A company that builds packaging machines and rents them to food packers needs an industrial servo motor for their belt-driven indexing axes. The machines change site every season. Crews who don't own them run them flat out, knock them and re-cable them, and a fitter must be able to exchange a motor with a hand key. The moves are short and reverse often, so the rotor must use up little of the torque itself. The axes are level and may coast when power fails.

The motor works with the company's existing drives and M23 × 1 cables, one for power and one with 17 poles for feedback. Either cable may leave forward, outward or rearward. The drive reads 1024 sine and cosine periods a turn, needs the absolute position within one turn, and stops when a closed contact loop opens on a hot winding. For wet machines, it must be possible to add a shaft seal from the shaft side.

The maker is an electric-motor works. Its winding machine needs a 1.8 mm lane between neighbouring coils, and it has no staff to place coils by hand.

| Item | Target or limit |
|---|---|
| Yearly volume | 5,000 |
| Supply | 460 V, three-phase; 25 A rms for seconds |
| Output | 3.2 kW: 10.2 Nm at 3000 rpm |
| Peak torque | 34.4 Nm |
| Continuous torque at standstill | 12 Nm |
| Rotor inertia | at most 0.0009 kg m² |
| Radial load, middle of shaft end | 930 N |
| Life at that load and 3000 rpm, no regreasing | 20,000 h |
| Mounting | IEC FF130: four M8 on 130 mm at 45°, pilot 110 j6 × 3 |
| Shaft end | 24 j6 × 50, key 8 × 7, M8 end thread |
| Behind mounting face | 300 mm |
| Above axis | 110 mm |
| Width | 140 mm |
| Mass | 14 kg |
| Surroundings | air at 40 °C, IP50, on an aluminium plate 305 × 305 × 12.7 mm |

The space limits hold with the connectors in any position, without cables.

---

Three load cases come out of the brief. The peak torque of 34.4 Nm has to pass from the stator iron to the mounting bolts. A belt pulls 930 N at 25 mm in front of the mounting face. And full output, 10.2 Nm × 314 rad/s = 3.2 kW, has to be held in air at 40 °C. The third proves the hardest.

**A rotor neither too thick nor too long**

I choose permanent magnets on the rotor's surface. Torque follows diameter squared times length, and inertia follows the fourth power of diameter. I settle on 51 mm across the magnets and 152.4 mm of length. The 44 mm steel core weighs 1.82 kg and gives ½ × 1.82 × 0.022² = 0.00044 kg m². Half a kilogram of magnets adds 0.00028, and shaft ends, rings and bearings about 0.00008, so the total is 0.0008. A 60 mm rotor of equal torque would come to nearly 0.0011, over the limit. A 45 mm rotor would need 196 mm of length and push the motor to about 314 mm behind its face, also over.

The magnets are 48 NdFeB arcs, 3.5 mm thick, in six rows of eight. They are bonded to a core that is part of the C45 shaft. At 3000 rpm each pulls outward with 0.0104 kg × 0.0237 m × 314² = 24 N, only 0.07 MPa on a bond that bears several. A 0.3 mm aramid band is there for the day a bond fails. The rows are turned by −5, 0 and 5 degrees, thirds of the 15 degree cogging period, and back again so that no axial thrust remains. The band runs 0.7 mm clear of the 53 mm stator bore.

The stator has twelve teeth with one coil each. Coils spread over several slots would give a smoother field, but they cross at the ends and, without an inserting machine, need placing by hand. A needle can wind tooth coils directly through slot mouths 2.2 mm wide, and 1.9 mm stays free for it between neighbouring coils, against the 1.8 mm it needs. A trial winding must show that the wire keeps to its room. Each coil has 122 turns of 0.6 mm wire, four in parallel per phase. With an estimated 1.65 mWb per tooth, torque is 1.5 × 4 × 122 × 0.00165 × √2 = 1.7 Nm per rms ampere. The peak then takes 20 A of the 25 A allowed, before saturation. At 3000 rpm the winding generates about 310 V between lines, which leaves room under 460 V.

**Getting the heat out, and holding the iron when hot**

A coil holds 43 m of wire, so a phase measures 0.65 ohm cold and about 0.91 hot. At the rated 6 A the copper loses 3 × 6² × 0.91 = 98 W. At 200 Hz the iron matters nearly as much. I estimate 68 W with 0.35 mm M270-35A sheet against 123 W with ordinary half-millimetre sheet, so I take the thin one. It means 435 layers a motor, over two million a year, which is plainly work for a progressive die. Heat-conducting epoxy, drawn in under vacuum, fills the slots and covers the coil ends.

The housing is extruded 6063-T6. A cast barrel would need about 1° of draft, or 3.5 mm over its 198.5 mm, and my wall round the stack is only 3.6 mm at its thinnest. That place is the bottom of the corner channels, which give the M8 mounting bolts and their key room. Extrusion gives one section from end to end, and only bores, faces, threads and two dowel holes are cut.

The housing is shrunk over the stack with 0.1 mm of interference. Aluminium outgrows steel by about 0.00115 mm per kelvin on 100 mm, so the grip is gone near 108 °C, and I expect the housing to reach 100 to 117 °C. Two 4 mm dowels through its underside therefore stand in notches in the stack's back. At the peak each takes 34.4 / (2 × 0.049) = 350 N.

Metal that hot burns a hand at a touch, and these crews re-cable the motors. A hot-surface sign therefore sticks to the housing's flat top in front of the receptacles, where a plug that points forward doesn't hide it, and the manual must tell crews to let the motor cool before they touch it.

Aramid paper, 0.25 mm thick, lines the slots, and an extruded PPSU wedge closes each one and parts its two coils. Moulded PPS caps carry the coils over the tooth ends. Stamped copper rings on a moulded carrier join the coils: one ring per phase and one for the star point. Three thermal switches, one over a coil of each phase, lie in a separate trough of the carrier.

**The belt's pull**

The bearings' middles are 192 mm apart and the load hangs 43 mm in front of the first. That bearing sees 930 × 235 / 192 = 1140 N. A 6305 with 20.6 kN capacity lasts (20,600 / 1140)³ million turns, or 33,000 h. The smaller 6205, at some 14 kN, would give only about 10,000 h.

I fix the front bearing and let the rear 6204 float against a wave spring, so the pulley stays put as the motor warms. Housing and shaft differ by about 0.2 mm over that span at 80 K of warming. The front bearing enters the flange from outside through a straight 62 mm bore. A bevelled ring wedges it against a lip, and 7.5 mm remains behind the mounting face for the optional 7 mm seal, which runs on a ground 25 mm land. The shaft's worst place is the circlip's groove: 32 Nm / 1340 mm³ = 24 MPa of bending, five times that at the notch, and about 140 MPa with the peak torque. C45 bears some 200 there, so stiffness and standard seats set its diameters.

Flange and end bell are A380 die castings, since both are hollow, ribbed and needed 5,000 times a year. The flange's bearing seat, pilot and mounting face are turned in one chucking, and so are the bell's bearing seat and spigot. Eight M4 screws hold the flange. At a modest 3 kN each, friction carries 8 × 3000 × 0.15 × 0.06 = 216 Nm, six times the peak.

**Rear end: encoder, leads and knocks**

The encoder is bought. It sits on a taper in the shaft's tail, and a spring plate stops it turning but lets the shaft grow. Three 1.5 mm² phase leads pass one window in the bell and the switch leads another, and they rise with the earth and encoder wires into two bought M23 receptacles. These swivel through 180 degrees. The earth lead ends on a bare boss in the bell. A pressed 1.2 mm DC01 cover closes the encoder room over a sponge gasket, and FKM O-rings squeezed from 1.5 to 1.15 mm seal both spigots.

Assembly starts with the stator: wind, solder the rings, shrink on the housing, press in the dowels and pot. The flange follows with its bearing. The rotor comes in from the rear, and its circlip is fitted through the seal bore. Then come bell, connectors, encoder, cover and sign. Direct current holds the rotor while the encoder is set to zero. In service, four screws open the cover and one opens each connector's hood.

**Against the brief**

- Output of 3.2 kW at 460 V: to be tested. I estimate 112 to 123 °C in the winding, within class 180.
- Peak of 34.4 Nm: to be tested for saturation.
- Standstill torque: to be tested. 12 Nm needs 7.1 A and loses about 136 W in copper; I expect 14.1 Nm to hold.
- Inertia: met, about 0.0008 of 0.0009 kg m².
- Radial load of 930 N: met, at about 140 of 200 MPa in the shaft.
- Life: met for fatigue at 33,000 h, to be tested for grease. At unbroken full power in 40 °C air I estimate 10,000 h for polyurea grease. Lighter duty would stretch it, but hard-worked motors would need bearings at half the wanted interval. Both bearings therefore carry a PFPE grease, which costs more. A grease's life halves with about every 15 K, so twice the life takes a grease that bears 15 K more; this one is made for 200 °C against 160, or 40 K more. Before release the bearings' maker must show 20,000 h for it at the temperature measured.
- Mounting and shaft end: met as drawn, with four 10 mm holes on 130 mm at 45°, pilot 110 × 3, shaft 24 × 50, key 8 × 7 and M8 thread. The bolts' heads need 6.5 mm round their middles and have 11, so a hand key gets in.
- Cables and feedback signals: met, with M23 × 1 receptacles, 17 poles for feedback, and 1024 periods and absolute position within a turn.
- Space: met, at 270 of 300 mm behind the face, 98 of 110 mm above the axis and 125 of 140 mm wide, each with the connectors at their worst angle.
- Mass: met, 11.8 of 14 kg.
- IP50: to be tested. The seal's seat is provided.
- Knocks: not shown. Blows on the receptacles, each held by four M3 screws, and on the cover must be tried before release.

The tightest margin is the encoder, at an estimated 110 to 119 °C against the 125 °C it bears. It must be measured on the stated plate, and a smaller plate means less torque. The potted stator can't be rewound either: a burnt coil costs the housing with it. I accept that for the heat path and the resistance to knocks.

design.py (build123d, millimetres) builds the pieces and their assembly, and ends with product, the parts list, where each made piece names the folder of its shop programs. Its other words: bodies: what moves as one, the first standing still; joins: how the copies of a body hold; joints: a tree, each at 0 in the pose drawn; holds_by: the pair that keeps a setting, or hand, or load; flexible: thin and springy; cables: drawn only; order: each copy with the way it comes from, and how far; show: about six seconds of the product at work; stands: false if it is held, hung or bolted down; mounted: what a wall, door or bench holds; in_place: wound, tied or threaded where it sits; carries: the load of its use; yearly: how many are made in a year; spec: the ratings, loads, sizes and flows of such a product; drives: what moves each axis; tools: tool points with their payload. Part 1 of 2:

FILE: design.py
"""Low-inertia AC servo motor: 130 mm bolt circle, 460 V, 3.2 kW at 3000 rpm, 12 slots, 8 poles.

The shaft points along +x and the mounting face is x = 0. Pieces on the motor's axis are built
about their own z, which points to the shaft's tip, with their y up.
"""

from functools import cache
from math import atan, cos, degrees, radians, sin, tan

from build123d import *


# Flange: IEC 60072-1 FF130
FLANGE_W, FLANGE_T, FLANGE_R = 114, 12, 7
FRONT_BLEND, REAR_BLEND = 2, 1  # its edges: cast in front, milled behind
AXIS_H = FLANGE_W / 2
BOLT_CIRCLE, BOLT_HOLE = 130, 10
PILOT_D, PILOT_H = 110, 3
NOTCH = [(60, 18, 0), (53.4, 18, 1), (47.7, 29.3, 20), (42.4, 36.8, 1.5), (60, 36, 0)]  # pocket of a flange screw: x, y, radius
NOTCH_DEPTH = 7.3
SEAL_W, SEAL_SUNK = 7, 0.5  # the optional 25 x 62 x 7 shaft seal goes down the bearing's bore to the retaining ring, behind the mounting face
FLANGE_WEB, FLANGE_RIBS, RIB_T = 5, 8, 3
CORED_SLOT = (47.8, 52.8)  # radii
LIP_D, LIP_T = 54, 2.5  # shoulder behind the front bearing
STOCK = 0.5  # left on the castings' machined faces

# Housing
HOUSING_W, HOUSING_L = 113, 198.5
RIB_EDGE, CHANNEL_R = 35, 10  # where a side ends and the bolt channel begins
GROOVE_IN, GROOVE_AT, GROOVE_OUT, GROOVE_DEPTH = 12.2, 20, 24.4, 4.5
SCREW_OUT, SCREW_ASIDE = 52.3, 29.6  # the tapped holes in the ribs
STATOR_D, FRONT_BORE, RAW_BORE = 100, 98, 96
SPIGOT_L, SPIGOT_WALL, BELL_SPIGOT_WALL, SPIGOT_PLAY = 6, 3.6, 2.7, 0.06
CORD, CORD_DEPTH, CORD_WIDTH, CORD_AT = 1.5, 1.15, 2, 3  # O-ring and its groove
HOUSING_END = -FLANGE_T - HOUSING_L

# End bell: half outlines (x, y, radius) behind the ear plate and at the cover
BELL_L, EAR_T = 34, 4
DECK_H, DECK_STEP, DECK_FRONT = 56.5, 0.5, 3.3
BELL_FRONT = [(35.4, 57.6, 2), (35.4, 40.8, 1), (48.6, 24.8, 2), (56.1, 24.3, 3), (56.1, -35, 1.5), (43, -35, 2), (24.8, -49, 2), (24.3, -56.1, 2)]
BELL_REAR = [(34.8, 57, 2), (34.8, 40.7, 1.5), (47.8, 24.2, 2.5), (54.6, 23.2, 3), (54.6, -34.2, 7), (42.2, -34.4, 2.5), (24.2, -48.4, 2.5), (23.2, -54.6, 3)]
CREASE_AT, CREASE_FLOOR = 18, 54.7  # the housing's grooves fade out on the bell
ROOM_D, WAY_W, WAY_TOP = 99, 12.8, 53  # encoder room and the lead ways under the deck
BAY_OUT, BAY_W, MIDDLE_BAY, LOBE_CORE = 51.2, 40, 15.6, (49.8, -28.8)  # coring that keeps the walls even
HUB_D, HUB_HOLE, HUB_WALL = 56, 34, 3
WINDOW_AT, WINDOW_L, WINDOW_W = 36, 24, 10
POWER_ANGLE, SIGNAL_ANGLE = 120, 60  # where the two bundles pass the bell's wall
LEAD_HOLE, BUNDLE_D, TIE_AT = 11, 9, 47
ARM_SCREW_AT, BOSS_D, BOSS_TOP, RIB_H = 30, 8, -12.5, 5
EARTH_AT, EARTH_ANGLE, LUG_T, LUG_L = (-35, 16), 65, 0.8, 12  # the earth lug and the way that it points
WASHER_D, WASHER_HOLE, WASHER_T = 9, 4.3, 0.5  # DIN 137 for M4
BELL_END = HOUSING_END - BELL_L

# Cover: middle line (radius, height over the rim, bend radius) of the pressed sheet
COVER_T = 1.2
SPONGE_T, PAD_H, PAD_PLAY = 1.5, 1, 0.3  # the cover is screwed onto four pads, which squeeze its gasket by a third
COVER_PADS = [(31.9, 46.3, 5.2, 8, 1.5), (49.3, -27.5, 8.6, 7, 2.5)]  # x, y, width, height, radius
COVER_LINE = [(0, 5.8, 0), (30, 5.8, 8), (40.6, 1.2, 3.5), (42.2, -3.2, 1.8), (47, -3.2, 1.8), (47.8, 0, 1.8), (70, 0, 0)]
COVER_SCREWS = [(31.2, 44.8), (-31.2, 44.8), (-47.6, -27), (47.6, -27)]

# Hot-surface sign, on the housing's flat top
SIGN_W, SIGN_T, SIGN_X = 30, 0.2, -115  # far enough forward that no plug hides it

# Connectors: M23 x 1 quick-lock receptacles, angled, on a 26 mm foot
PLUG_X, PLUG_Y = -228.5, 21
FOOT_W, FOOT_PITCH, FOOT_HOLE, FOOT_PAD, FOOT_H, NECK_H = 26, 19.8, 3.2, 3, 9.5, 12
BARREL_D, BARREL_H, BARREL_L, COLUMN_D = 27.4, 26.8, 22, 25
CREST_W, CREST_H = 11, 14.1
GASKET_T, GASKET_GAP = 0.5, 0.4
MOUTH_D, MOUTH_END = 23, 40
HOOD_SCREW_AT, HOOD_SCREW, HOOD_SCREW_L, WELL_D, WELL_DEPTH = -10, 2.5, 10, 5.4, 2.8
SWIVEL_D, SWIVEL_PLAY, SWIVEL_END, RING_AT, RING_WIRE = 19.5, 0.1, 4, 6, 1
PLUG_BORE, INSERT_BACK, POWER_PIN_D, SIGNAL_PIN_D = 18, 18, 2, 1
POWER_PINS = [(0, 0), (-5, 3), (5, 3), (0, -5.8)]  # earth, then the three phases
SPARE_CAVITIES = [(0, 5.5), (-5.6, -1.6), (5.6, -1.6), (-3.6, -4.6), (3.6, -4.6)]  # empty on a motor without brake
SIGNAL_PINS = [(0, 0), *[(3.3 * cos(radians(72 * k + 18)), 3.3 * sin(radians(72 * k + 18))) for k in range(5)],
               *[(6.6 * sin(radians(360 / 11 * k)), 6.6 * cos(radians(360 / 11 * k))) for k in range(11)]]

# Shaft end: IEC 60072-1 24 j6 x 50, DIN 332 centre thread M8, DIN 6885 key 8 x 7
SHAFT_D, SHAFT_L, END_THREAD, CENTRE_D = 24, 50, 19, 10.4
KEY_W, KEY_H, KEY_L, KEYWAY_L, KEYWAY_DEPTH = 8, 7, 32, 42, 4
KEYWAY_W = KEY_W - 0.035  # the middle of P9, tight on a key of h9

# Bearings (bore, outside, width, inner ring's outside, ball): 6305 fixed, 6204 floating
# 930 N at the middle of the shaft end puts 1140 N on the 6305 (C = 20.6 kN): 33,000 hours at 3000 rpm
FRONT_BEARING, REAR_BEARING = (25, 62, 17, 36.6, 11.5), (20, 47, 14, 28.6, 7.9)
SEAT_FIT, BORE_FIT = 0.01, 0.02  # k5 on the shaft, H7 in the castings
SHAFT_CLIP = (23.9, 1.2, 1.3)  # DIN 471 for 25: groove diameter, ring, groove width
BORE_CLIP = (65.2, 2, 66.8)  # bevelled ring for 62: its outside as fitted, its thickness, the groove's diameter
BEVEL, BEVEL_FROM = 15, 60.8  # it wedges on the groove's flank, and takes up 0.2 either way
SPRING_H, SPRING_T = 2, 0.5
CLIP_X = -SEAL_SUNK - SEAL_W - BORE_CLIP[1]
FRONT_BEARING_X, REAR_BEARING_X = CLIP_X - FRONT_BEARING[2], -217  # their rear faces
CREEP_RING_X, CREEP_GROOVE_D = REAR_BEARING_X + REAR_BEARING[2] / 2, REAR_BEARING[1] + 2 * CORD_DEPTH  # an O-ring keeps the floating ring from creeping
REAR_SEAT = REAR_BEARING_X - HOUSING_END - SPRING_H  # floor of the bell's bearing bore
HUB_END = REAR_BEARING_X + REAR_BEARING[2] - HOUSING_END + 1

# Rotor
COLLAR_D, CORE_D = 32, 44  # the magnets' core is part of the shaft
ROWS, ROW_L, POLES = 6, 25.4, 8
MAGNET_T, MAGNET_ARC, BAND_T = 3.5, 38, 0.3
ROW_SKEW = [-5, 0, 5, 5, 0, -5]  # thirds of the 15 degree cogging period, in a V so that no thrust is left
BALANCE_T, BALANCE_D, BALANCE_BORE, BALANCE_FIT = 4, 50, 34, 0.08  # aluminium on steel: 100 K of warming takes half of the fit
STACK_X = -39  # front face of stator and rotor stacks
SHAFT_END, SHOULDER_D, TAIL_D = -220, 26, 18
TAPER_D, TAPER_L = 9.25, 10.5  # the encoder's 1:3 taper
CORE_END = STACK_X - ROWS * ROW_L
REAR_SHOULDER = REAR_BEARING_X + REAR_BEARING[2]

# Stator
TEETH, SHEET_T, SHEETS = 12, 0.35, 435
STACK_L = SHEETS * SHEET_T
STATOR_BORE, SHRINK_FIT = 53, 0.1
TOOTH_W, TIP_W, TOOTH_FOOT, YOKE_AT = 8, 11.6, 28.7, 43.5
BACK_NOTCH_W, BACK_NOTCH_AT = 4.02, 47.5  # a notch behind each tooth, for the caps' lugs, the dowels and the resin
DOWEL_D, DOWEL_L, DOWEL_FIT, DOWEL_AT, DOWEL_INSET = 4, 8, 0.01, 47.7, 25  # ISO 2338 m6; its tip's radius, and its distance from the stack's end
LINER_T, LINER_PLAY, LINER_OVER = 0.25, 0.05, 3  # the liners slide in with play, and stand out of the iron at both ends
SLOT_R, LINER_LAP = 2 * LINER_T + LINER_PLAY, (5, 10.8)  # the slot's corners, and from where to where beside a tooth's middle the liners lap
WEDGE_FOOT, WEDGE_T, WEDGE_END = [(1.2, 27.8), (2.2, 28.4), (2.2, 29.2)], 1, 44.5
COIL_GAP = 2  # the winding needle's lane between two coils, which the wedge then takes
COIL_IN, COIL_OUT, WIRE_D = 29, 42.1, 0.65
STACK_END = STACK_X - STACK_L

# Tooth cap, with heights from the end of the stack
CAP_PLAY, SADDLE_H, CAP_LOW, CAP_HIGH = 0.1, 4.3, 7.2, 11  # saddle, inner and outer flange
CAP_LAP = LINER_OVER + CAP_PLAY  # its base
CAP_LOW_W, CAP_LOW_T, CAP_W, CAP_HIGH_T, CAP_FOOT_W, CAP_END, CAP_LUG_L = 9.6, 1.6, 21, 3.8, 6, 48.7, 3
WINDOW, BEND_R = TOOTH_W + 2 * (LINER_T + LINER_PLAY), 1  # clear width and corner radius inside a coil
PIN_D, PIN_L, PIN_FIT, PIN_AT, PIN_FOOT = 1, 11, 0.01, 44.8, 5  # two terminal pins in each rear cap, pressed to the floors of their holes
POCKET_AT, POCKET_FLOOR, POCKET_X = 43.2, 9.4, (1.5, 7.6)  # where the wire is wrapped round them, behind a wall
LEAD_IN_X, LEAD_IN_W, LEAD_IN_END = 2.6, 1, 44  # the groove that keeps a coil's start away from its later turns

# Connection ring, with heights from the end of the stack
CARRIER_T, CARRIER_RIM_T, CARRIER_TOP, DIVIDER_TOP, WALL_DRAFT = 1, 1.2, 17, 16, 0.08
CARRIER_WALLS = (29.5, 36.9, 46.3)  # middles of the inner rim, the divider and the outer wall
TROUGH_H, SHELF_H = 10.2, CAP_HIGH + CARRIER_T  # floors under the thermal switches and under the copper rings
BUS_ID, BUS_OD, BUS_T, FORK_W, FORK_OUT, SOLDER_GAP = 78, 84, 0.6, 3, 45.4, 0.05
SPACER_T, SPACER_OVER = 0.4, 1.3
TAB_AT, TAB_W, TAB_HOLE, PHASE_LEAD, BAY_ARC = 35, 4.4, 1.9, 2.6, 48
SWITCH_L, SWITCH_W, SWITCH_T, SWITCH_AT, SWITCH_LEAD = 13.5, 5.2, 3, 32.9, 1.2
SWITCH_ANGLES = [30, -30, -90]  # over a coil of each phase
RESIN_LOW, RESIN_H, RESIN_STEP = TROUGH_H - CARRIER_T, 12.4, 33  # the resin steps back round both bearing hubs, to the wedges' ends

# Encoder, from the face of its torque arm toward the rear
ENCODER_D, ENCODER_L, ENCODER_BASE, CAN_T, SPINDLE_D = 50, 26.5, 10, 0.8, 12
DISC_AT, DISC_D, DISC_T, READER_AT, READER_T = 12, 34, 1, 17, 1.2  # the code disc, and the board that reads it
ARM_D, ARM_W, ARM_T, SOCKET_AT = 48, 9, 0.4, 13.5
SOCKET = (7, 12, 7)
ENCODER_X = HOUSING_END + BOSS_TOP
ENCODER_NECK = SHAFT_END - ENCODER_X  # how far the motor's shaft ends before the torque arm
ENCODER_SEAT = 17  # where its central screw bears

PITCH = {3: 0.5, 4: 0.7, 8: 1.25}
CLEARANCE = {3: 3.4, 4: 4.5}
FLANGE_TAP, BELL_TAP, COVER_TAP, FOOT_TAP, ARM_TAP, EARTH_TAP, TAIL_TAP = 13, 13.5, 10, 5.5, 7, 8.5, 10  # thread depths
FLANGE_SCREWS = [(i * a, j * b) for a, b in ((SCREW_OUT, SCREW_ASIDE), (SCREW_ASIDE, SCREW_OUT)) for i in (1, -1) for j in (1, -1)]
BELL_SCREWS = [(SCREW_OUT, SCREW_ASIDE), (-SCREW_OUT, SCREW_ASIDE), (-SCREW_ASIDE, -SCREW_OUT), (SCREW_ASIDE, -SCREW_OUT)]
FOOT_SCREWS = [(i * FOOT_PITCH / 2, j * FOOT_PITCH / 2) for i in (1, -1) for j in (1, -1)]
ARM_SCREWS = [(ARM_SCREW_AT, 0), (-ARM_SCREW_AT, 0)]
DECK_HOLES = [(side * PLUG_Y, PLUG_X - HOUSING_END) for side in (1, -1)]  # x, z on the deck
DECK_SCREWS = [(x + a, z + b) for x, z in DECK_HOLES for a, b in FOOT_SCREWS]
HALF_PITCH = 180 / TEETH
TOOTH_ANGLES = [2 * HALF_PITCH * k for k in range(TEETH)]  # they carry the phases U, V, W in turn
PIN_ANGLE, TAB_ANGLE = HALF_PITCH / 2, 1.5 * HALF_PITCH  # from a tooth to its pins, and from a ring's fork to its tab
BUS_LEVELS = [SHELF_H + k * (BUS_T + SPACER_T) for k in range(4)]  # star point, U, V, W
PHASE_RINGS = [(POWER_ANGLE + 2 * HALF_PITCH * k + PIN_ANGLE, way) for k, way in ((-1, 1), (0, -1), (1, -1))]  # two lie upside down, which brings the tabs together
TAB_ANGLES = [angle + way * TAB_ANGLE for angle, way in PHASE_RINGS]
DOWEL_X = [STACK_X - DOWEL_INSET, STACK_END + DOWEL_INSET]
REVERSED = Rot(0, 180, 0)
UP = (Align.CENTER, Align.CENTER, Align.MIN)


def polar(radius, angle):
    return radius * cos(radians(angle)), radius * sin(radians(angle))


def outline(corners):
    """A face through corners (x, y) or (x, y, radius), looking up."""
    if sum(a[0] * b[1] - a[1] * b[0] for a, b in zip(corners, [*corners[1:], corners[0]])) < 0:
        corners = corners[::-1]
    with BuildSketch() as sketch:
        with BuildLine():
            FilletPolyline([c[:2] for c in corners], radius=[c[2] if len(c) > 2 else 0 for c in corners], close=True)
        make_face()
    return sketch.face()


def both_sides(half):
    """The corners of a right half, followed by their mirror images."""
    return [*half, *[(-x, y, r) for x, y, r in reversed(half)]]


def turned(profile):
    """A solid of revolution about z from corners (radius, z) or (radius, z, fillet)."""
    with BuildPart() as part:
        with BuildSketch(Plane.XZ):
            add(outline(profile))
        revolve(axis=Axis.Z)
    return part.part


def beside(line, by):
    """The corners of a line (x, y, radius), moved to its left by a distance."""
    ways = [(Vector(b[:2]) - Vector(a[:2])).normalized() for a, b in zip(line, line[1:])]
    corners = []
    for (x, y, r), before, after in zip(line, [ways[0], *ways], [*ways, ways[-1]]):
        mitre = (before + after) * (by / (1 + before.dot(after)))
        corners.append((x - mitre.Y, y + mitre.X, r and r - by * (1 if before.cross(after).Z > 0 else -1)))
    return corners


def drill_depth(size, depth):
    return depth + 2 * PITCH[size]


def tapped(size, depth):
    """A blind tapped hole from z = 0 down: chamfer, thread, core hole and the drill's point."""
    r, core, end = size / 2, (size - PITCH[size]) / 2, drill_depth(size, depth)
    return turned([(0, 0), (r + 0.3, 0), (r, -0.3), (r, -depth), (core, -depth), (core, -end), (0, -end - core * tan(radians(20)))])


def spigot_corners(bore, way):
    """A spigot with its O-ring groove and lead-in, from its shoulder outward: (radius, z)."""
    r, floor = (bore - SPIGOT_PLAY) / 2, bore / 2 - CORD_DEPTH
    near, far = CORD_AT - CORD_WIDTH / 2, CORD_AT + CORD_WIDTH / 2
    return [(radius, way * z) for radius, z in [(r, 0), (r, near), (floor, near), (floor, far), (r, far), (r, SPIGOT_L - 0.6), (r - 0.6, SPIGOT_L)]]


# ---------------------------------------------------------------- frame


def housing_corners(half=HOUSING_W / 2, edge=RIB_EDGE, grooves=True):
    """The housing's section: flat top, a bolt channel at each corner, two grooves in each other side."""
    groove = [(GROOVE_OUT, half, 0.6), (GROOVE_AT, half - GROOVE_DEPTH, 1), (GROOVE_IN, half, 1)] * grooves
    side = [(edge, half, 1), *groove, *[(-a, b, r) for a, b, r in reversed(groove)], (-edge, half, 1)]
    bottom = [(a, -b, r) for a, b, r in [(edge, half, 2.5), *groove]]
    return both_sides([(edge, half, 3), (edge, edge, CHANNEL_R), *[(b, a, r) for a, b, r in side], (edge, -edge, CHANNEL_R), *bottom])


def housing_bore():
    """The bore from the rear face forward: stator seat, its shoulder, and the flange's register."""
    rear, front, step = STATOR_D / 2, FRONT_BORE / 2, STACK_X - HOUSING_END
    return [(rear + 0.4, 0), (rear, 1), (rear, step), (front, step), (front, HOUSING_L - 1), (front + 0.4, HOUSING_L)]


def make_housing():
    with BuildPart() as part:
        with BuildSketch():
            add(outline(housing_corners()))
        extrude(amount=HOUSING_L)
        add(turned([(0, 0), *housing_bore(), (0, HOUSING_L)]), mode=Mode.SUBTRACT)
        with Locations([(x, y, HOUSING_L) for x, y in FLANGE_SCREWS]):
            add(tapped(4, FLANGE_TAP), mode=Mode.SUBTRACT)
        with Locations(BELL_SCREWS):
            add(tapped(4, BELL_TAP), rotation=(180, 0, 0), mode=Mode.SUBTRACT)
        # reamed holes in the underside for the stator's dowels
        with Locations([Location((0, -HOUSING_W / 2, x - HOUSING_END), (-90, 0, 0)) for x in DOWEL_X]):
            add(turned([(0, 0), (DOWEL_D / 2 + 0.3, 0), (DOWEL_D / 2, 0.3), (DOWEL_D / 2, DOWEL_L), (0, DOWEL_L)]), mode=Mode.SUBTRACT)
    return part.part


def between_ribs(inner, outer, corner):
    """The part of a ring that lies between two of the flange's ribs."""
    apex = RIB_T / 2 / sin(radians(180 / FLANGE_RIBS))
    with BuildSketch() as sketch:
        Circle(outer)
        Circle(inner, mode=Mode.SUBTRACT)
        with Locations((apex, 0)):
            Polygon((0, 0), polar(2 * outer, -180 / FLANGE_RIBS), polar(2 * outer, 180 / FLANGE_RIBS), align=None, mode=Mode.INTERSECT)
        fillet(sketch.vertices().filter_by(lambda v: abs(v.Y) > 1), corner)
    return sketch.sketch


@cache
def flange_casting():
    """The flange as it leaves the die, which parts at its rear face."""
    back, web, hub_end = -FLANGE_T - STOCK, PILOT_H - FLANGE_WEB, FRONT_BEARING_X - LIP_T
    spigot, spigot_end = FRONT_BORE / 2, -FLANGE_T - SPIGOT_L
    seat, wall = FRONT_BEARING[1] / 2 - STOCK, spigot - SPIGOT_WALL
    with BuildPart() as notch:
        with BuildSketch(Plane.XY.offset(STOCK)):
            add(outline(NOTCH))
        extrude(amount=-NOTCH_DEPTH - STOCK, taper=2)
        fillet(notch.edges().group_by(Axis.Z)[0], 0.6)
    with BuildPart() as pocket:
        with BuildSketch(Plane.XY.offset(-FLANGE_T - 2)):
            add(between_ribs(seat + 6.8, wall - 0.8, 2.5))
        extrude(amount=FLANGE_T + 2 + web, taper=2.5)
        fillet(pocket.edges().group_by(Axis.Z)[-1], 1.5)
    with BuildPart() as slot:
        with BuildSketch(Plane.XY.offset(PILOT_H + STOCK)):
            add(between_ribs(*CORED_SLOT, 1.8))
        extrude(amount=-PILOT_H - STOCK - NOTCH_DEPTH, taper=3)
        fillet(slot.edges().group_by(Axis.Z)[0], 1)
    with BuildPart() as part:
        with BuildSketch(Plane.XY.offset(back)):
            RectangleRounded(FLANGE_W, FLANGE_W, FLANGE_R)
        extrude(amount=FLANGE_T + 2 * STOCK, taper=1)
        fillet(part.edges().group_by(Axis.Z)[-1], FRONT_BLEND)
        add(turned([(0, -1), (PILOT_D / 2 + STOCK, -1), (PILOT_D / 2 + STOCK - 0.15, PILOT_H + STOCK), (0, PILOT_H + STOCK)]))
        add(turned([(0, back + 1), (spigot + 2, back + 1), (spigot + 2, back), (spigot + STOCK + 0.2, back, 0.8), (spigot + STOCK, spigot_end), (0, spigot_end)]))
        # bearing hub, with ribbed pockets round it on the inside and a ring of cored slots behind the pilot's rim
        add(turned([(0, -FLANGE_T), (wall - 0.3, -FLANGE_T, 1.2), (wall, spigot_end), (0, spigot_end)]), mode=Mode.SUBTRACT)
        add(turned([(0, web), (seat + 8, web), (seat + 8, -FLANGE_T), (seat + 4.9, -FLANGE_T, 1.5), (seat + 4.4, hub_end + 2.4, 1.5), (seat + 2, hub_end, 1), (0, hub_end)]))
        with PolarLocations(0, FLANGE_RIBS):
            add([pocket.part, slot.part], mode=Mode.SUBTRACT)
        shoulder = FRONT_BEARING_X + STOCK
        add(turned([(0, PILOT_H + STOCK), (seat + 0.3, PILOT_H + STOCK), (seat - 0.3, shoulder, 0.8), (LIP_D / 2, shoulder), (LIP_D / 2 - 0.2, hub_end), (0, hub_end)]), mode=Mode.SUBTRACT)
        with PolarLocations(0, 4):
            add([notch.part, notch.part.mirror(Plane.XZ)], mode=Mode.SUBTRACT)
        with Locations((0, 0, back)), PolarLocations(BOLT_CIRCLE / 2, 4, 45):
            Cone(BOLT_HOLE / 2 - 0.8, BOLT_HOLE / 2 - 0.3, FLANGE_T + 2 * STOCK, align=UP, mode=Mode.SUBTRACT)
    return part.part


def flange_bore():
    """One bore for the seal and the bearing, from the pilot's face inward: (radius, z)."""
    seat = (FRONT_BEARING[1] + BORE_FIT) / 2
    return [(seat + 0.5, PILOT_H), (seat, PILOT_H - 1), (seat, FRONT_BEARING_X)]


def bevel_groove():
    """The groove of the bevelled ring, from the bearing's face: (radius, z)."""
    _, thickness, groove = BORE_CLIP
    return [(0, 0), (groove / 2, 0), (groove / 2, thickness - (groove - BEVEL_FROM) / 2 * tan(radians(BEVEL))), (BEVEL_FROM / 2, thickness), (0, thickness)]


def make_flange():
    far, pilot = FLANGE_W, PILOT_D / 2
    with BuildPart() as part:
        add(flange_casting())
        # mounting face, pilot and bores
        add(turned([(0, PILOT_H + 2), (far, PILOT_H + 2), (far, 0), (pilot, 0), (pilot, PILOT_H - 0.6), (pilot - 0.6, PILOT_H), *flange_bore(), (0, FRONT_BEARING_X)]), mode=Mode.SUBTRACT)
        with Locations((0, 0, CLIP_X)):
            add(turned(bevel_groove()), mode=Mode.SUBTRACT)
        # joint face and spigot
        with Locations((0, 0, -FLANGE_T)):
            add(turned([(far, 0), *spigot_corners(FRONT_BORE, -1), (far, -SPIGOT_L)]), mode=Mode.SUBTRACT)
        fillet(part.faces().filter_by(Plane.XY).filter_by_position(Axis.Z, -FLANGE_T - 0.1, -FLANGE_T + 0.1).sort_by(SortBy.AREA)[-1].outer_wire().edges(), REAR_BLEND)
        with PolarLocations(BOLT_CIRCLE / 2, 4, 45):
            Cylinder(BOLT_HOLE / 2, 3 * FLANGE_T, mode=Mode.SUBTRACT)
        with Locations(FLANGE_SCREWS):
            Cylinder(CLEARANCE[4] / 2, 3 * FLANGE_T, mode=Mode.SUBTRACT)
    return part.part


def room_bays():
    """Where the encoder room follows the bell's lobes, and the lead ways under the connectors."""
    with BuildSketch() as sketch:
        for x, width in ((PLUG_Y, WAY_W), (0, MIDDLE_BAY), (-PLUG_Y, WAY_W)):
            with Locations((x, WAY_TOP - 10)):
                RectangleRounded(width, 20, 3)
        for angle in (0, 180, 270):
            with Locations(Location(polar(BAY_OUT - 6, angle), angle)):
                RectangleRounded(12, BAY_W, 3)
    return sketch.sketch


@cache
def bell_casting():
    """The end bell as it leaves the die, which parts behind the ear plate."""
    rear, half, spigot, hub, seat = -BELL_L, HOUSING_W / 2, STATOR_D / 2, HUB_D / 2, REAR_BEARING[1] / 2 - STOCK
    hub_back, depth = REAR_SEAT - HUB_WALL, BELL_L - EAR_T
    with BuildPart() as crease:
        with BuildSketch(Plane.XY.offset(-EAR_T)):
            Polygon((CREASE_FLOOR, CREASE_AT), (CREASE_FLOOR + 3, CREASE_AT - 4.5), (CREASE_FLOOR + 3, CREASE_AT + 4.5), align=None)
        extrude(amount=-BELL_L)
        with BuildSketch(Plane.XY.offset(-EAR_T)):
            Polygon((CREASE_FLOOR, CREASE_AT), (CREASE_FLOOR + 3, CREASE_AT - 4.5), (CREASE_FLOOR + 3, CREASE_AT + 4.5), align=None)
        with BuildSketch(Plane.XY.offset(STOCK)):
            Polygon((half - GROOVE_DEPTH, GROOVE_AT), (half + 1.2, GROOVE_IN - 2), (half + 1.2, GROOVE_OUT + 1.2), align=None)
        loft()
    with BuildPart() as bays:
        with BuildSketch(Plane.XY.offset(rear)):
            add(room_bays())
        extrude(amount=depth - 0.3, taper=1.2)
        fillet(bays.edges().group_by(Axis.Z)[-1], 1)
    with BuildPart() as rib:
        with BuildSketch(Plane.YZ.offset(hub - 2)):
            add(outline(both_sides([(RIB_T + 1, -1, 0), (RIB_T + 1, -EAR_T, 0), (RIB_T / 2 + 0.2, -EAR_T, 1), (RIB_T / 2, -EAR_T - RIB_H, 1)])))
        extrude(amount=ROOM_D / 2 + 3 - hub)
    with BuildPart() as part:
        # ear plate and body
        with BuildSketch(Plane.XY.offset(-EAR_T)):
            add(outline([(x, BELL_FRONT[0][1] if y == half else y, r) for x, y, r in housing_corners(edge=BELL_FRONT[0][0], grooves=False)]))
        extrude(amount=EAR_T + STOCK, taper=3)
        with BuildSketch(Plane.XY.offset(-EAR_T)):
            add(outline(both_sides(BELL_FRONT)))
        with BuildSketch(Plane.XY.offset(rear)):
            add(outline(both_sides(BELL_REAR)))
        loft(ruled=True)
        for angle in (0, 180, 270):
            add([crease.part, crease.part.mirror(Plane.XZ)], rotation=(0, 0, angle), mode=Mode.SUBTRACT)
        # encoder room and lead ways
        add(turned([(0, rear), (ROOM_D / 2, rear), (ROOM_D / 2 - depth * tan(radians(1.5)), -EAR_T, 1.5), (0, -EAR_T)]), mode=Mode.SUBTRACT)
        add(bays.part, mode=Mode.SUBTRACT)
        with Locations([(side * LOBE_CORE[0], LOBE_CORE[1], STOCK) for side in (1, -1)]):
            add(turned([(0, 0), (3.4, 0), (2.4, -20, 2), (0, -20)]), mode=Mode.SUBTRACT)
        # pads under the cover, with cored leads for the lower screws
        with BuildSketch(Plane.XY.offset(rear)):
            for x, y, width, height, corner in COVER_PADS:
                with Locations((x, y), (-x, y)):
                    RectangleRounded(width, height, corner)
        extrude(amount=-PAD_H - STOCK, taper=3)
        with Locations([(x, y, rear - PAD_H - STOCK) for x, y in COVER_SCREWS[2:]]):
            add(turned([(0, 0), (1.55, 0), (1.25, 8.5), (0, 9)]), mode=Mode.SUBTRACT)
        # spigot and bearing hub
        add(turned([(0, 0), (spigot + 1.8, 0), (spigot + 1.8, STOCK), (spigot + STOCK + 0.2, STOCK, 0.8), (spigot + STOCK, SPIGOT_L), (0, SPIGOT_L)]))
        add(turned([(0, 0), (spigot - BELL_SPIGOT_WALL - 0.3, 0, 1.5), (spigot - BELL_SPIGOT_WALL, SPIGOT_L), (0, SPIGOT_L)]), mode=Mode.SUBTRACT)
        add(turned([(0, HUB_END), (hub - 0.5, HUB_END, 1), (hub, 0, 1.5), (hub + 2, 0), (hub + 2, -EAR_T), (hub, -EAR_T, 1.5), (hub - 0.4, hub_back, 2), (0, hub_back)]))
        # bosses for the torque arm and the earth lug, and three ribs
        with Locations(*ARM_SCREWS, EARTH_AT):
            add(turned([(0, -1), (BOSS_D / 2 + 2, -1), (BOSS_D / 2 + 2, -EAR_T), (BOSS_D / 2 + 0.4, -EAR_T, 1), (BOSS_D / 2, BOSS_TOP - STOCK), (0, BOSS_TOP - STOCK)]))
        with PolarLocations(0, 3, 90):
            add(rib.part)
        add(turned([(0, HUB_END), (seat + 0.2, HUB_END), (seat - 0.3, REAR_SEAT + STOCK, 0.8), (HUB_HOLE / 2, REAR_SEAT + STOCK), (HUB_HOLE / 2 - 0.2, hub_back), (0, hub_back)]), mode=Mode.SUBTRACT)
        with BuildSketch():
            with Locations([Location(polar(WINDOW_AT, a), a + 90) for a in (POWER_ANGLE, SIGNAL_ANGLE)]):
                SlotOverall(WINDOW_L, WINDOW_W)
        extrude(amount=-EAR_T, taper=5, mode=Mode.SUBTRACT)
    return part.part


def bell_bore():
    """The floating bearing's seat from the hub's end inward: (radius, z)."""
    seat = (REAR_BEARING[1] + BORE_FIT) / 2
    return [(seat + 0.6, HUB_END), (seat, HUB_END - 0.6), (seat, REAR_SEAT)]


def make_end_bell():
    far, top = FLANGE_W, (Align.CENTER, Align.MIN, Align.MAX)
    with BuildPart() as part:
        add(bell_casting())
        # joint face, spigot and bearing seat
        add(turned([(far, 0), *spigot_corners(STATOR_D, 1), (far, SPIGOT_L)]), mode=Mode.SUBTRACT)
        add(turned([(0, HUB_END), *bell_bore(), (0, REAR_SEAT)]), mode=Mode.SUBTRACT)
        with Locations((0, 0, CREEP_RING_X - HOUSING_END)):
            Cylinder(CREEP_GROOVE_D / 2, CORD_WIDTH, mode=Mode.SUBTRACT)
        with Locations(BELL_SCREWS):
            Cylinder(CLEARANCE[4] / 2, 2 * EAR_T + 0.2, mode=Mode.SUBTRACT)
        # cover pads and bosses
        split(bisect_by=Plane.XY.offset(-BELL_L - PAD_H), keep=Keep.TOP)
        with Locations([(x, y, BOSS_TOP - 1) for x, y in (*ARM_SCREWS, EARTH_AT)]):
            Cylinder(BOSS_D / 2 + 1, 1, align=UP, mode=Mode.SUBTRACT)
        for places, z, size, depth in ((COVER_SCREWS, -BELL_L - PAD_H, 4, COVER_TAP), (ARM_SCREWS, BOSS_TOP, 3, ARM_TAP), ([EARTH_AT], BOSS_TOP, 4, EARTH_TAP)):
            with Locations([(x, y, z) for x, y in places]):
                add(tapped(size, depth), rotation=(180, 0, 0), mode=Mode.SUBTRACT)
        # connector deck
        with Locations((0, DECK_H, 0)):
            Box(far, 3, far, align=top, mode=Mode.SUBTRACT)
        with Locations((0, DECK_H - DECK_STEP, 0)):
            Box(far, 3, DECK_FRONT, align=top, mode=Mode.SUBTRACT)
        with Locations([(x, DECK_H, z) for x, z in DECK_HOLES]):
            Cylinder(LEAD_HOLE / 2, 16, rotation=(90, 0, 0), mode=Mode.SUBTRACT)
        with Locations([(x, DECK_H, z) for x, z in DECK_SCREWS]):
            add(tapped(3, FOOT_TAP), rotation=(-90, 0, 0), mode=Mode.SUBTRACT)
    return part.part


COVER_CORNERS = both_sides([(BELL_REAR[0][0], DECK_H - 0.3, 2), *BELL_REAR[1:]])


def cover_face(side):
    """The sheet's outer (1) or inner (-1) face: (radius, z, fillet)."""
    return [(r, z + COVER_T / 2, bend) for r, z, bend in beside(COVER_LINE, side * COVER_T / 2)]


def make_cover():
    """z = 0 is the underside of the rim, and the dome rises along +z."""
    with BuildPart() as part:
        add(turned([*cover_face(1), *reversed(cover_face(-1))]))
        with BuildSketch():
            add(outline(COVER_CORNERS))
            with Locations(COVER_SCREWS):
                Circle(CLEARANCE[4] / 2, mode=Mode.SUBTRACT)
        extrude(amount=12, both=True, mode=Mode.INTERSECT)
    return part.part


def make_cover_gasket():
    with BuildPart() as part:
        with BuildSketch():
            add(outline(COVER_CORNERS))
            Circle(ROOM_D / 2, mode=Mode.SUBTRACT)
            add(room_bays(), mode=Mode.SUBTRACT)
            for x, y, width, height, corner in COVER_PADS:
                with Locations((x + width / 2, y), (-x - width / 2, y)):
                    RectangleRounded(2 * (width + PAD_PLAY), height + 2 * PAD_PLAY, corner + PAD_PLAY, mode=Mode.SUBTRACT)
        extrude(amount=SPONGE_T)
    return part.part


def make_warning_sign():
    """A triangle of film, upright for someone behind the motor."""
    with BuildPart() as part:
        with BuildSketch() as sketch:
            RegularPolygon(SIGN_W / 3**0.5, 3)
            fillet(sketch.vertices(), 1.5)
        extrude(amount=SIGN_T)
    return part.part


def make_o_ring(bore):
    """As it lies against this bore, or against the floor of a groove of this diameter."""
    with BuildPart() as part:
        Torus((bore - CORD_DEPTH) / 2, CORD / 2)
    return part.part


# ---------------------------------------------------------------- stator: teeth point inward from +y

TOOTH_FLANK = [(TIP_W / 2, TOOTH_FOOT - (TIP_W - TOOTH_W) / 2, 0), (TOOTH_W / 2, TOOTH_FOOT, SLOT_R), (TOOTH_W / 2, YOKE_AT, SLOT_R)]
PIN_PLACES = [polar(PIN_AT, 90 + side * PIN_ANGLE) for side in (1, -1)]  # a coil's start and its finish


def rotated(corners, angle):
    return [(*tuple(Vector(x, y).rotate(Axis.Z, angle))[:2], r) for x, y, r in corners]


def slot_line(flank):
    """Round the slot that stands along +y: up one tooth's flank, along the yoke, and down the next tooth: (x, y, radius)."""
    left = rotated(flank, HALF_PITCH)
    return [*left, (0, YOKE_AT / cos(radians(HALF_PITCH)), SLOT_R), *[(-x, y, r) for x, y, r in reversed(left)]]


SLOT = slot_line([(TIP_W / 2, TOOTH_FLANK[0][1] - 2, 0), *TOOTH_FLANK])  # open toward the bore
BACK_NOTCH = both_sides([(BACK_NOTCH_W / 2, BACK_NOTCH_AT, 0.3), (BACK_NOTCH_W / 2, STATOR_D / 2 + 0.3, 0)])
# The liners' faces toward the iron
SLOT_LINER = beside([*TOOTH_FLANK[:2], (TOOTH_W / 2, YOKE_AT - LINER_T, SLOT_R), (LINER_LAP[1], YOKE_AT - LINER_T, 0)], -LINER_PLAY)
YOKE_LINER = beside(slot_line([(LINER_LAP[0], YOKE_AT, 0)]), -LINER_PLAY)
LINER_L, WEDGE_L = STACK_L + 2 * LINER_OVER, STACK_L + 2 * RESIN_LOW


def make_lamination():
    """One layer of the stator, whose teeth are wound by a needle through the slots' mouths."""
    with BuildPart() as part:
        with BuildSketch():
            Circle((STATOR_D + SHRINK_FIT) / 2)
            Circle(STATOR_BORE / 2, mode=Mode.SUBTRACT)
            with PolarLocations(0, TEETH, HALF_PITCH):
                add(outline(SLOT), mode=Mode.SUBTRACT)
            with PolarLocations(0, TEETH):
                add(outline(BACK_NOTCH), mode=Mode.SUBTRACT)
        extrude(amount=SHEET_T)
    return part.part


def liner(line):
    with BuildPart() as part:
        with BuildSketch():
            add(outline([*line, *reversed(beside(line, -LINER_T))]))
        extrude(amount=LINER_L / 2, both=True)
    return part.part


@cache
def make_yoke_liner():
    """Lines the slot's floor from one tooth to the next."""
    return liner(YOKE_LINER)


@cache
def make_slot_liner():
    """Lines a tooth's tip and flank, and laps the yoke liner by nearly 6. Its creases spring open
    against tip and yoke, which holds both liners until the coil is wound."""
    return liner(SLOT_LINER)


@cache
def make_slot_wedge():
    """Its foot laps the lips of two slot liners and shuts the slot; its blade parts the two phases."""
    with BuildPart() as part:
        with BuildSketch():
            add(outline(both_sides([*[(x, y, 0.3) for x, y in WEDGE_FOOT], (WEDGE_T / 2, WEDGE_FOOT[-1][1], 0.4), (WEDGE_T / 2, WEDGE_END, 0.4)])))
        extrude(amount=WEDGE_L / 2, both=True)
    return part.part


@cache
def cap_body():
    """A base between the liners' ends, a saddle for the coil between two flanges, and the ways of the wire in the outer one."""
    inner, back = COIL_IN - CAP_LOW_T, COIL_OUT + CAP_HIGH_T
    flank = [(TOOTH_W / 2 + TOOTH_FOOT - inner, inner, 0), *TOOTH_FLANK[1:], (CAP_W / 2, YOKE_AT, 0)]
    near, far = POCKET_X
    with BuildPart() as part:
        with BuildSketch():
            add(outline(both_sides([*beside(flank, CAP_PLAY), (CAP_W / 2, back + 0.3, 0.5), (CAP_FOOT_W / 2, CAP_END, 1)])))
        extrude(amount=CAP_LAP)
        with BuildSketch(Plane.XZ.offset(-YOKE_AT)):
            add(outline(both_sides([(WINDOW / 2, CAP_LAP, 0), (WINDOW / 2, SADDLE_H, BEND_R)])))
        extrude(amount=YOKE_AT - TOOTH_FOOT + 0.5)
        for width, y0, y1, height in ((CAP_LOW_W, inner, COIL_IN - CAP_PLAY, CAP_LOW), (CAP_W, COIL_OUT + CAP_PLAY, back, CAP_HIGH)):
            with BuildSketch(Plane.XY.offset(CAP_LAP)):
                with Locations((0, (y0 + y1) / 2)):
                    RectangleRounded(width, y1 - y0, 0.5)
            extrude(amount=height - CAP_LAP, taper=1)
        with BuildSketch():
            add(outline(both_sides([(BACK_NOTCH_W / 2 - CAP_PLAY, y, 0.3) for y in (BACK_NOTCH_AT + CAP_PLAY, CAP_END - CAP_PLAY)])))
        extrude(amount=-CAP_LUG_L, taper=2)
        # pockets for the wraps, the finish's slot and the start's groove
        with Locations([(side * (near + far) / 2, POCKET_AT + CAP_HIGH_T / 2, POCKET_FLOOR) for side in (1, -1)]):
            Box(far - near, CAP_HIGH_T, CAP_HIGH, align=UP, mode=Mode.SUBTRACT)
        with Locations((PIN_PLACES[0][0], POCKET_AT, POCKET_FLOOR)):
            Box(LEAD_IN_W, CAP_HIGH_T, CAP_HIGH, align=UP, mode=Mode.SUBTRACT)
        with BuildSketch(Plane.XY.offset(CAP_HIGH)):
            with Locations((LEAD_IN_X, LEAD_IN_END - CAP_HIGH_T / 2)):
                Rectangle(LEAD_IN_W + 0.2, CAP_HIGH_T + 0.2)
        extrude(amount=SADDLE_H - CAP_HIGH, taper=1, mode=Mode.SUBTRACT)
    return part.part


def make_tooth_cap():
    """Lies on the end of a tooth, cored from below. The front caps' pin holes stay empty."""
    with BuildPart() as part:
        add(cap_body())
        with BuildSketch():
            with Locations((0, (COIL_IN + YOKE_AT) / 2 + 1)):
                RectangleRounded(TOOTH_W / 2, YOKE_AT - COIL_IN, 1)
        extrude(amount=SADDLE_H - 2, taper=2, mode=Mode.SUBTRACT)
        with Locations([(x, y, PIN_FOOT) for x, y in PIN_PLACES]):
            Cylinder((PIN_D - PIN_FIT) / 2, CAP_HIGH, align=UP, mode=Mode.SUBTRACT)
    return part.part


@cache
def make_terminal_pin():
    r = PIN_D / 2
    return turned([(0, 0), (r - 0.2, 0), (r, 0.4), (r, PIN_L - 0.4), (r - 0.2, PIN_L), (0, PIN_L)])


@cache
def make_coil():
    """122 turns of 0.6 mm wire fill 73% of this room, about the middle of the stack; each end is wrapped twice round a pin."""
    (start, pin_y), (finish, _) = PIN_PLACES
    low, high = (-STACK_L / 2 - floor - WIRE_D * 0.7 for floor in (SADDLE_H, POCKET_FLOOR))
    sunk, wrap = LEAD_IN_END - WIRE_D * 0.6, PIN_D / 2 + WIRE_D
    ends = [[(-LEAD_IN_X, COIL_OUT - 0.5, low), (-LEAD_IN_X, sunk, low), (-LEAD_IN_X, sunk, high), (start + wrap - 0.4, pin_y - 0.2, high)],
            [(finish, COIL_OUT - 1, high + 0.5), (finish, COIL_OUT - 0.2, high), (finish, pin_y - wrap + 0.4, high)]]
    with BuildPart() as part:
        for y in (COIL_IN, COIL_OUT):
            build = y * tan(radians(HALF_PITCH)) - (COIL_GAP + WINDOW) / 2
            with BuildSketch(Plane.XZ.offset(-y)):
                RectangleRounded(WINDOW + 2 * build, STACK_L + 2 * (SADDLE_H + build), BEND_R + build)
        loft()
        with BuildSketch(Plane.XZ):
            RectangleRounded(WINDOW, STACK_L + 2 * SADDLE_H, BEND_R)
        extrude(amount=-STATOR_D / 2, mode=Mode.SUBTRACT)
        for points in ends:
            with BuildLine() as wire:
                FilletPolyline(points, radius=WIRE_D)
            with BuildSketch(Plane(points[0], z_dir=Vector(points[1]) - Vector(points[0]))):
                Circle(WIRE_D / 2)
            sweep(path=wire.line)
        with BuildSketch(Plane.XY.offset(-STACK_L / 2 - POCKET_FLOOR)):
            with Locations(PIN_PLACES):
                Circle(wrap)
                Circle(PIN_D / 2, mode=Mode.SUBTRACT)
        extrude(amount=-2 * WIRE_D)
    return part.part


def behind(profile):
    """A solid of revolution from corners (radius, height) or (radius, height, fillet) behind z = 0."""
    return turned([(r, -h, *rest) for r, h, *rest in profile])


def carrier_wall(middle, inner_floor, outer_floor, top, thickness=CARRIER_T):
    """Over a drafted wall, from the inside out: (radius, height, fillet)."""
    half = thickness / 2
    return [(middle - half - WALL_DRAFT, inner_floor, 0), (middle - half, top, 0), (middle + half, top, 0), (middle + half + WALL_DRAFT, outer_floor, 0)]


@cache
def make_ring_carrier():
    """Rests on the rear caps, with z = 0 at the end of the stack. A shelf takes the copper rings; inside the divider,
    a trough with a closed floor keeps the thermal switches and their leads apart from all that is live."""
    inner, divider, outer = CARRIER_WALLS
    under, span = TROUGH_H - CARRIER_T, divider - inner
    with BuildPart() as part:
        add(behind([*carrier_wall(inner, under, TROUGH_H, CARRIER_TOP, CARRIER_RIM_T), *carrier_wall(divider, TROUGH_H, SHELF_H, DIVIDER_TOP),
                    *carrier_wall(outer, SHELF_H, CAP_HIGH, CARRIER_TOP), (divider + CARRIER_T, CAP_HIGH), (divider + CARRIER_T / 2, under)]))
        # the bay of the phase leads: open to the shelf, and walled off from the trough
        with BuildSketch(Plane.XY.offset(-DIVIDER_TOP)):
            Polygon((0, 0), *[polar(BUS_OD, POWER_ANGLE + side * (BAY_ARC / 2 - 1.5)) for side in (-1, 1)], align=None)
            Circle(BUS_ID / 2, mode=Mode.INTERSECT)
            Circle(divider - 2, mode=Mode.SUBTRACT)
        extrude(amount=DIVIDER_TOP - SHELF_H, taper=1, mode=Mode.SUBTRACT)
        with BuildSketch(Plane.XY.offset(-TROUGH_H)):
            with PolarLocations((inner + divider) / 2, 2, POWER_ANGLE - BAY_ARC / 2, BAY_ARC, endpoint=True):
                Rectangle(span, CARRIER_T + 0.2)
        extrude(amount=TROUGH_H - DIVIDER_TOP, taper=1)
        # stops at both ends of each switch
        with BuildSketch(Plane.XY.offset(-TROUGH_H)):
            with Locations([Rot(0, 0, angle) * Pos(SWITCH_AT - 0.5, side * (SWITCH_L / 2 + 0.7)) for angle in SWITCH_ANGLES for side in (1, -1)]):
                Rectangle(span, CARRIER_T)
        extrude(amount=-SWITCH_T / 2)
        # funnels for the pins, and holes through which the resin rises
        with PolarLocations(PIN_AT, 2 * TEETH, PIN_ANGLE):
            add(behind([(0, CAP_HIGH), (PIN_D, CAP_HIGH), (PIN_D / 2 + 0.1, SHELF_H - 0.3), (PIN_D / 2 + 0.1, SHELF_H), (0, SHELF_H)]), mode=Mode.SUBTRACT)
        with Locations((0, 0, -SHELF_H)), PolarLocations(PIN_AT - 0.6, TEETH, HALF_PITCH):
            Cylinder(1.2, CARRIER_T, align=UP, mode=Mode.SUBTRACT)
    return part.part


def bus_ring(forks):
    """A flat ring whose forks stand on the terminal pins."""
    with BuildSketch() as sketch:
        Circle(BUS_OD / 2)
        with PolarLocations(FORK_OUT - FORK_W, forks):
            RectangleRounded(2 * FORK_W, FORK_W, 0.4)
        Circle(BUS_ID / 2, mode=Mode.SUBTRACT)
        with PolarLocations(PIN_AT + 1, forks):
            SlotCenterToCenter(2, PIN_D + 2 * SOLDER_GAP, mode=Mode.SUBTRACT)
    return sketch.sketch


@cache
def make_phase_ring():
    """Joins the starts of one phase's four coils; its lead is soldered into the tab."""
    with BuildPart() as part:
        with BuildSketch():
            add(bus_ring(TEETH // 3))
            with Locations(Rot(0, 0, TAB_ANGLE)):
                SlotCenterPoint((TAB_AT + 2, 0), (TAB_AT, 0), TAB_W)
            with Locations(polar(TAB_AT, TAB_ANGLE)):
                Circle(TAB_HOLE / 2, mode=Mode.SUBTRACT)
        extrude(amount=BUS_T)
    return part.part


@cache
def make_star_ring():
    """Joins the finishes of all twelve coils."""
    with BuildPart() as part:
        extrude(bus_ring(TEETH), amount=BUS_T)
    return part.part


@cache
def make_ring_spacer():
    """Lies between two copper rings, and overhangs both their edges."""
    with BuildPart() as part:
        with BuildSketch():
            Circle(BUS_OD / 2 + SPACER_OVER)
            Circle(BUS_ID / 2 - SPACER_OVER, mode=Mode.SUBTRACT)
        extrude(amount=SPACER_T)
    return part.part


@cache
def make_thermal_switch():
    """In its insulating sleeve, lying along y."""
    with BuildPart() as part:
        Box(SWITCH_W, SWITCH_L, SWITCH_T, align=UP)
        fillet(part.edges().filter_by(Axis.Y), 1)
    return part.part


@cache
def make_stator_dowel():
    r = (DOWEL_D + DOWEL_FIT) / 2
    return turned([(0, 0), (r - 0.2, 0), (r, 0.4), (r, DOWEL_L - 0.4), (r - 0.2, DOWEL_L), (0, DOWEL_L)])


def rear_level(height, angle=0):
    """A place at that height behind the stack, seen from the stack's middle."""
    return Location((0, 0, -STACK_L / 2 - height), angle)


# Where the stator's pieces lie, from the middle of the stack
TEETH_AT = [Rot(0, 0, angle - 90) for angle in TOOTH_ANGLES]
SLOTS_AT = [tooth * Rot(0, 0, HALF_PITCH) for tooth in TEETH_AT]
FLANKS_AT = [tooth * side for tooth in TEETH_AT for side in (Pos(), REVERSED)]
CAPS_AT = [flank * Pos(0, 0, STACK_L / 2) for flank in FLANKS_AT]
PINS_AT = [tooth * rear_level(PIN_FOOT + PIN_L) * Pos(*place) for tooth in TEETH_AT for place in PIN_PLACES]
STAR_AT = rear_level(BUS_LEVELS[0] + BUS_T, -PIN_ANGLE)
RINGS_AT = [rear_level(level + BUS_T, angle) if way > 0 else rear_level(level, angle) * Rot(180, 0, 0) for level, (angle, way) in zip(BUS_LEVELS[1:], PHASE_RINGS)]

SPACERS_AT = [rear_level(level) for level in BUS_LEVELS[1:]]
SWITCHES_AT = [rear_level(TROUGH_H + SWITCH_T, angle) * Pos(SWITCH_AT, 0) for angle in SWITCH_ANGLES]
DOWELS_AT = [Location((0, -DOWEL_AT, x - STACK_END - STACK_L / 2), (90, 0, 0)) for x in DOWEL_X]


def make_potting():
    """Drawn in under vacuum, round a mandrel: it fills the slots and notches, and covers both coil ends and the connection ring."""
    end, bore, (inner, _, outer), top = STACK_L / 2, STATOR_BORE / 2, CARRIER_WALLS, CARRIER_TOP - 0.2
    front = [(bore, 0), (FRONT_BORE / 2, 0), (FRONT_BORE / 2, RESIN_H), (RESIN_STEP + RESIN_H - RESIN_LOW, RESIN_H), (RESIN_STEP, RESIN_LOW), (bore, RESIN_LOW)]
    rear = [(bore, 0), (STATOR_D / 2, 0), (STATOR_D / 2, RESIN_H), (outer, RESIN_H), (outer, top), (inner, top), (inner, RESIN_LOW), (bore, RESIN_LOW)]
    potted = ((make_yoke_liner(), SLOTS_AT), (make_slot_liner(), FLANKS_AT), (make_slot_wedge(), SLOTS_AT), (cap_body(), CAPS_AT), (make_coil(), TEETH_AT),
              (make_terminal_pin(), PINS_AT), (make_ring_carrier(), [rear_level(0)]), (make_star_ring(), [STAR_AT]), (make_ring_spacer(), SPACERS_AT),
              (make_phase_ring(), RINGS_AT), (make_thermal_switch(), SWITCHES_AT), (make_stator_dowel(), DOWELS_AT))
    with BuildPart() as part:
        with BuildSketch():
            with PolarLocations(0, TEETH, HALF_PITCH):
                add(outline(SLOT))
            with PolarLocations(0, TEETH):
                add(outline(BACK_NOTCH))
            Circle(STATOR_D / 2, mode=Mode.INTERSECT)
            Circle(bore, mode=Mode.SUBTRACT)
        extrude(amount=end, both=True)
        add([turned([(r, end + h) for r, h in front]), behind([(r, end + h) for r, h in rear])])
        add([place * piece for piece, places in potted for place in places], mode=Mode.SUBTRACT)
        # where the leads come out
        with Locations([(*polar(TAB_AT, angle), -end - level - BUS_T) for angle, level in zip(TAB_ANGLES, BUS_LEVELS[1:])], (*polar(SWITCH_AT, SIGNAL_ANGLE), -end - SHELF_H)):
            Cylinder(PHASE_LEAD / 2 + 0.3, CARRIER_TOP, align=(Align.CENTER, Align.CENTER, Align.MAX), mode=Mode.SUBTRACT)
    return part.part


# ---------------------------------------------------------------- rotor


def shaft_corners(stock=0.0):
    """From the tip to the encoder end, with stock on the six ground seats: (radius, z)."""
    tip, front, rear = SHAFT_D / 2 + stock, (FRONT_BEARING[0] + SEAT_FIT) / 2 + stock, (REAR_BEARING[0] + SEAT_FIT) / 2 + stock
    ring, core, seat = (BALANCE_BORE + BALANCE_FIT) / 2 + stock, CORE_D / 2 + stock, BALANCE_T + 0.5
    collar, shoulder, tail = COLLAR_D / 2, SHOULDER_D / 2, TAIL_D / 2
    return [(tip - 1, SHAFT_L), (tip, SHAFT_L - 1), (tip, 0), (front, -0.8), (front, FRONT_BEARING_X),
            (collar - 0.5, FRONT_BEARING_X), (collar, FRONT_BEARING_X - 0.5), (collar, STACK_X + seat + 3), (ring, STACK_X + seat), (ring, STACK_X),
            (core - 0.4, STACK_X), (core, STACK_X - 0.4), (core, CORE_END + 0.4), (core - 0.4, CORE_END),
            (ring, CORE_END), (ring, CORE_END - seat), (collar, CORE_END - seat - 3), (shoulder, CORE_END - seat - 5), (shoulder, REAR_SHOULDER + 0.4), (shoulder - 0.4, REAR_SHOULDER),
            (rear, REAR_SHOULDER), (rear, REAR_BEARING_X), (tail, REAR_BEARING_X - 2), (tail, SHAFT_END + 0.4), (tail - 0.4, SHAFT_END)]


def make_shaft():
    """z = 0 is the shoulder in the plane of the mounting face."""
    small = TAPER_D / 2 - TAPER_L / 6
    with BuildPart() as part:
        add(turned([(0, SHAFT_L), *shaft_corners(), (0, SHAFT_END)]))
        with BuildSketch(Plane.XY.offset(CLIP_X)):
            Circle(COLLAR_D / 2)
            Circle(SHAFT_CLIP[0] / 2, mode=Mode.SUBTRACT)
        extrude(amount=SHAFT_CLIP[2], mode=Mode.SUBTRACT)
        with Locations((0, 0, SHAFT_L)):
            add(tapped(8, END_THREAD), mode=Mode.SUBTRACT)
            Cone(4, CENTRE_D / 2, (CENTRE_D / 2 - 4) / tan(radians(30)), align=(Align.CENTER, Align.CENTER, Align.MAX), mode=Mode.SUBTRACT)
        with BuildSketch(Plane.XZ.offset(KEYWAY_DEPTH - SHAFT_D / 2)):
            with Locations((0, SHAFT_L)):
                SlotOverall(2 * KEYWAY_L, KEYWAY_W, rotation=90)
        extrude(amount=-KEY_H, mode=Mode.SUBTRACT)
        # taper socket and draw-in thread for the encoder
        with Locations((0, 0, SHAFT_END)):
            add(turned([(0, 0), (TAPER_D / 2, 0), (small, TAPER_L), (small, TAPER_L + 1), (0, TAPER_L + 1 + small * tan(radians(20)))]), mode=Mode.SUBTRACT)
            with Locations((0, 0, TAPER_L + 1)):
                add(tapped(4, TAIL_TAP), rotation=(180, 0, 0), mode=Mode.SUBTRACT)
    return part.part


def make_key():
    with BuildPart() as part:
        with BuildSketch():
            RectangleRounded(KEY_W, KEY_H, 0.3, align=(Align.CENTER, Align.MIN))
        extrude(amount=KEY_L)
    return part.part


def balance_corners():
    """Chamfered inside and out: (radius, z)."""
    bore, rim, length = BALANCE_BORE / 2, BALANCE_D / 2, BALANCE_T
    return [(bore + 0.5, 0), (rim - 0.3, 0), (rim, 0.3), (rim, length - 0.3), (rim - 0.3, length), (bore + 0.5, length), (bore, length - 0.5), (bore, 0.5)]


def make_balance_ring():
    return turned(balance_corners())


def make_magnet():
    with BuildPart() as part:
        with BuildSketch():
            Circle(CORE_D / 2 + MAGNET_T)
            Circle(CORE_D / 2, mode=Mode.SUBTRACT)
            Polygon((0, 0), polar(CORE_D, -MAGNET_ARC / 2), polar(CORE_D, MAGNET_ARC / 2), align=None, mode=Mode.INTERSECT)
        extrude(amount=ROW_L - 0.1)
        fillet(part.edges().filter_by(Axis.Z).sort_by(Axis.X)[-2:], 1)
    return part.part


def make_band():
    with BuildPart() as part:
        with BuildSketch():
            Circle(CORE_D / 2 + MAGNET_T + BAND_T)
            Circle(CORE_D / 2 + MAGNET_T, mode=Mode.SUBTRACT)
        extrude(amount=ROWS * ROW_L)
    return part.part


def make_inner_ring(bearing):
    bore, outside, width, shoulder, ball = bearing
    r = bore / 2
    with BuildPart() as part:
        add(turned([(r + 0.6, 0), (shoulder / 2, 0), (shoulder / 2, width), (r + 0.6, width), (r, width - 0.6), (r, 0.6)]))
        with Locations((0, 0, width / 2)):
            Torus((bore + outside) / 4, ball / 2 + 0.02, mode=Mode.SUBTRACT)
    return part.part


def make_outer_ring(bearing):
    bore, outside, width, shoulder, ball = bearing
    r, land, inside = outside / 2, (bore + outside - shoulder) / 2, shoulder / 2 + 0.25
    with BuildPart() as part:
        add(turned([(inside, 0.4), (land, 0.4), (land, 0), (r - 0.6, 0), (r, 0.6), (r, width - 0.6), (r - 0.6, width), (land, width), (land, width - 0.4),
                    (inside, width - 0.4), (inside, width - 1.8), (land - 0.2, width - 1.8), (land - 0.2, 1.8), (inside, 1.8)]))
        with Locations((0, 0, width / 2)):
            Torus((bore + outside) / 4, ball / 2)
    return part.part


def make_circlip(groove, thickness, width, lug, eye):
    """A tapered retaining ring with two eyes; width and lug are negative for a ring in a bore."""
    r, reach = groove / 2, groove / 2 + lug / 2
    edges = sorted([(r, 0), (r + 0.8 * width, -abs(width) / 5 if width > 0 else abs(width) / 5)], reverse=True)
    with BuildPart() as part:
        with BuildSketch():
            for (radius, y), mode in zip(edges, (Mode.ADD, Mode.SUBTRACT)):
                with Locations((0, y)):
                    Circle(radius, mode=mode)
            with Locations([(x, (reach**2 - x**2) ** 0.5) for x in (abs(lug) / 2 + 1.2, -abs(lug) / 2 - 1.2)]):
                Circle(abs(lug) / 2 - 0.05)
                Circle(eye / 2, mode=Mode.SUBTRACT)
            with Locations((0, r)):
                Rectangle(3, r, mode=Mode.SUBTRACT)
        extrude(amount=thickness)
    return part.part


def make_bore_circlip():
    """Its rim is bevelled on the side away from the bearing."""
    with BuildPart() as part:
        add(make_circlip(*BORE_CLIP[:2], -6.5, -8.5, 2.5))
        add(turned(bevel_groove()), mode=Mode.INTERSECT)
    return part.part


def make_wave_spring():
    """Four waves, 3.2 high when free; at 2 it presses with about 150 N."""
    radius, width, swing = REAR_BEARING[1] / 2 - 1.9, 3.2, (SPRING_H - SPRING_T) / 2 + 0.1
    with BuildPart() as part:
        for step in range(1, 48):
            angle = step * 7.5
            centre = (*polar(radius, angle), SPRING_H / 2 + swing * cos(radians(4 * angle)))
            with BuildSketch(Plane(centre, x_dir=polar(1, angle), z_dir=polar(1, angle + 90))):
                Rectangle(width, SPRING_T)
        loft()
    return part.part
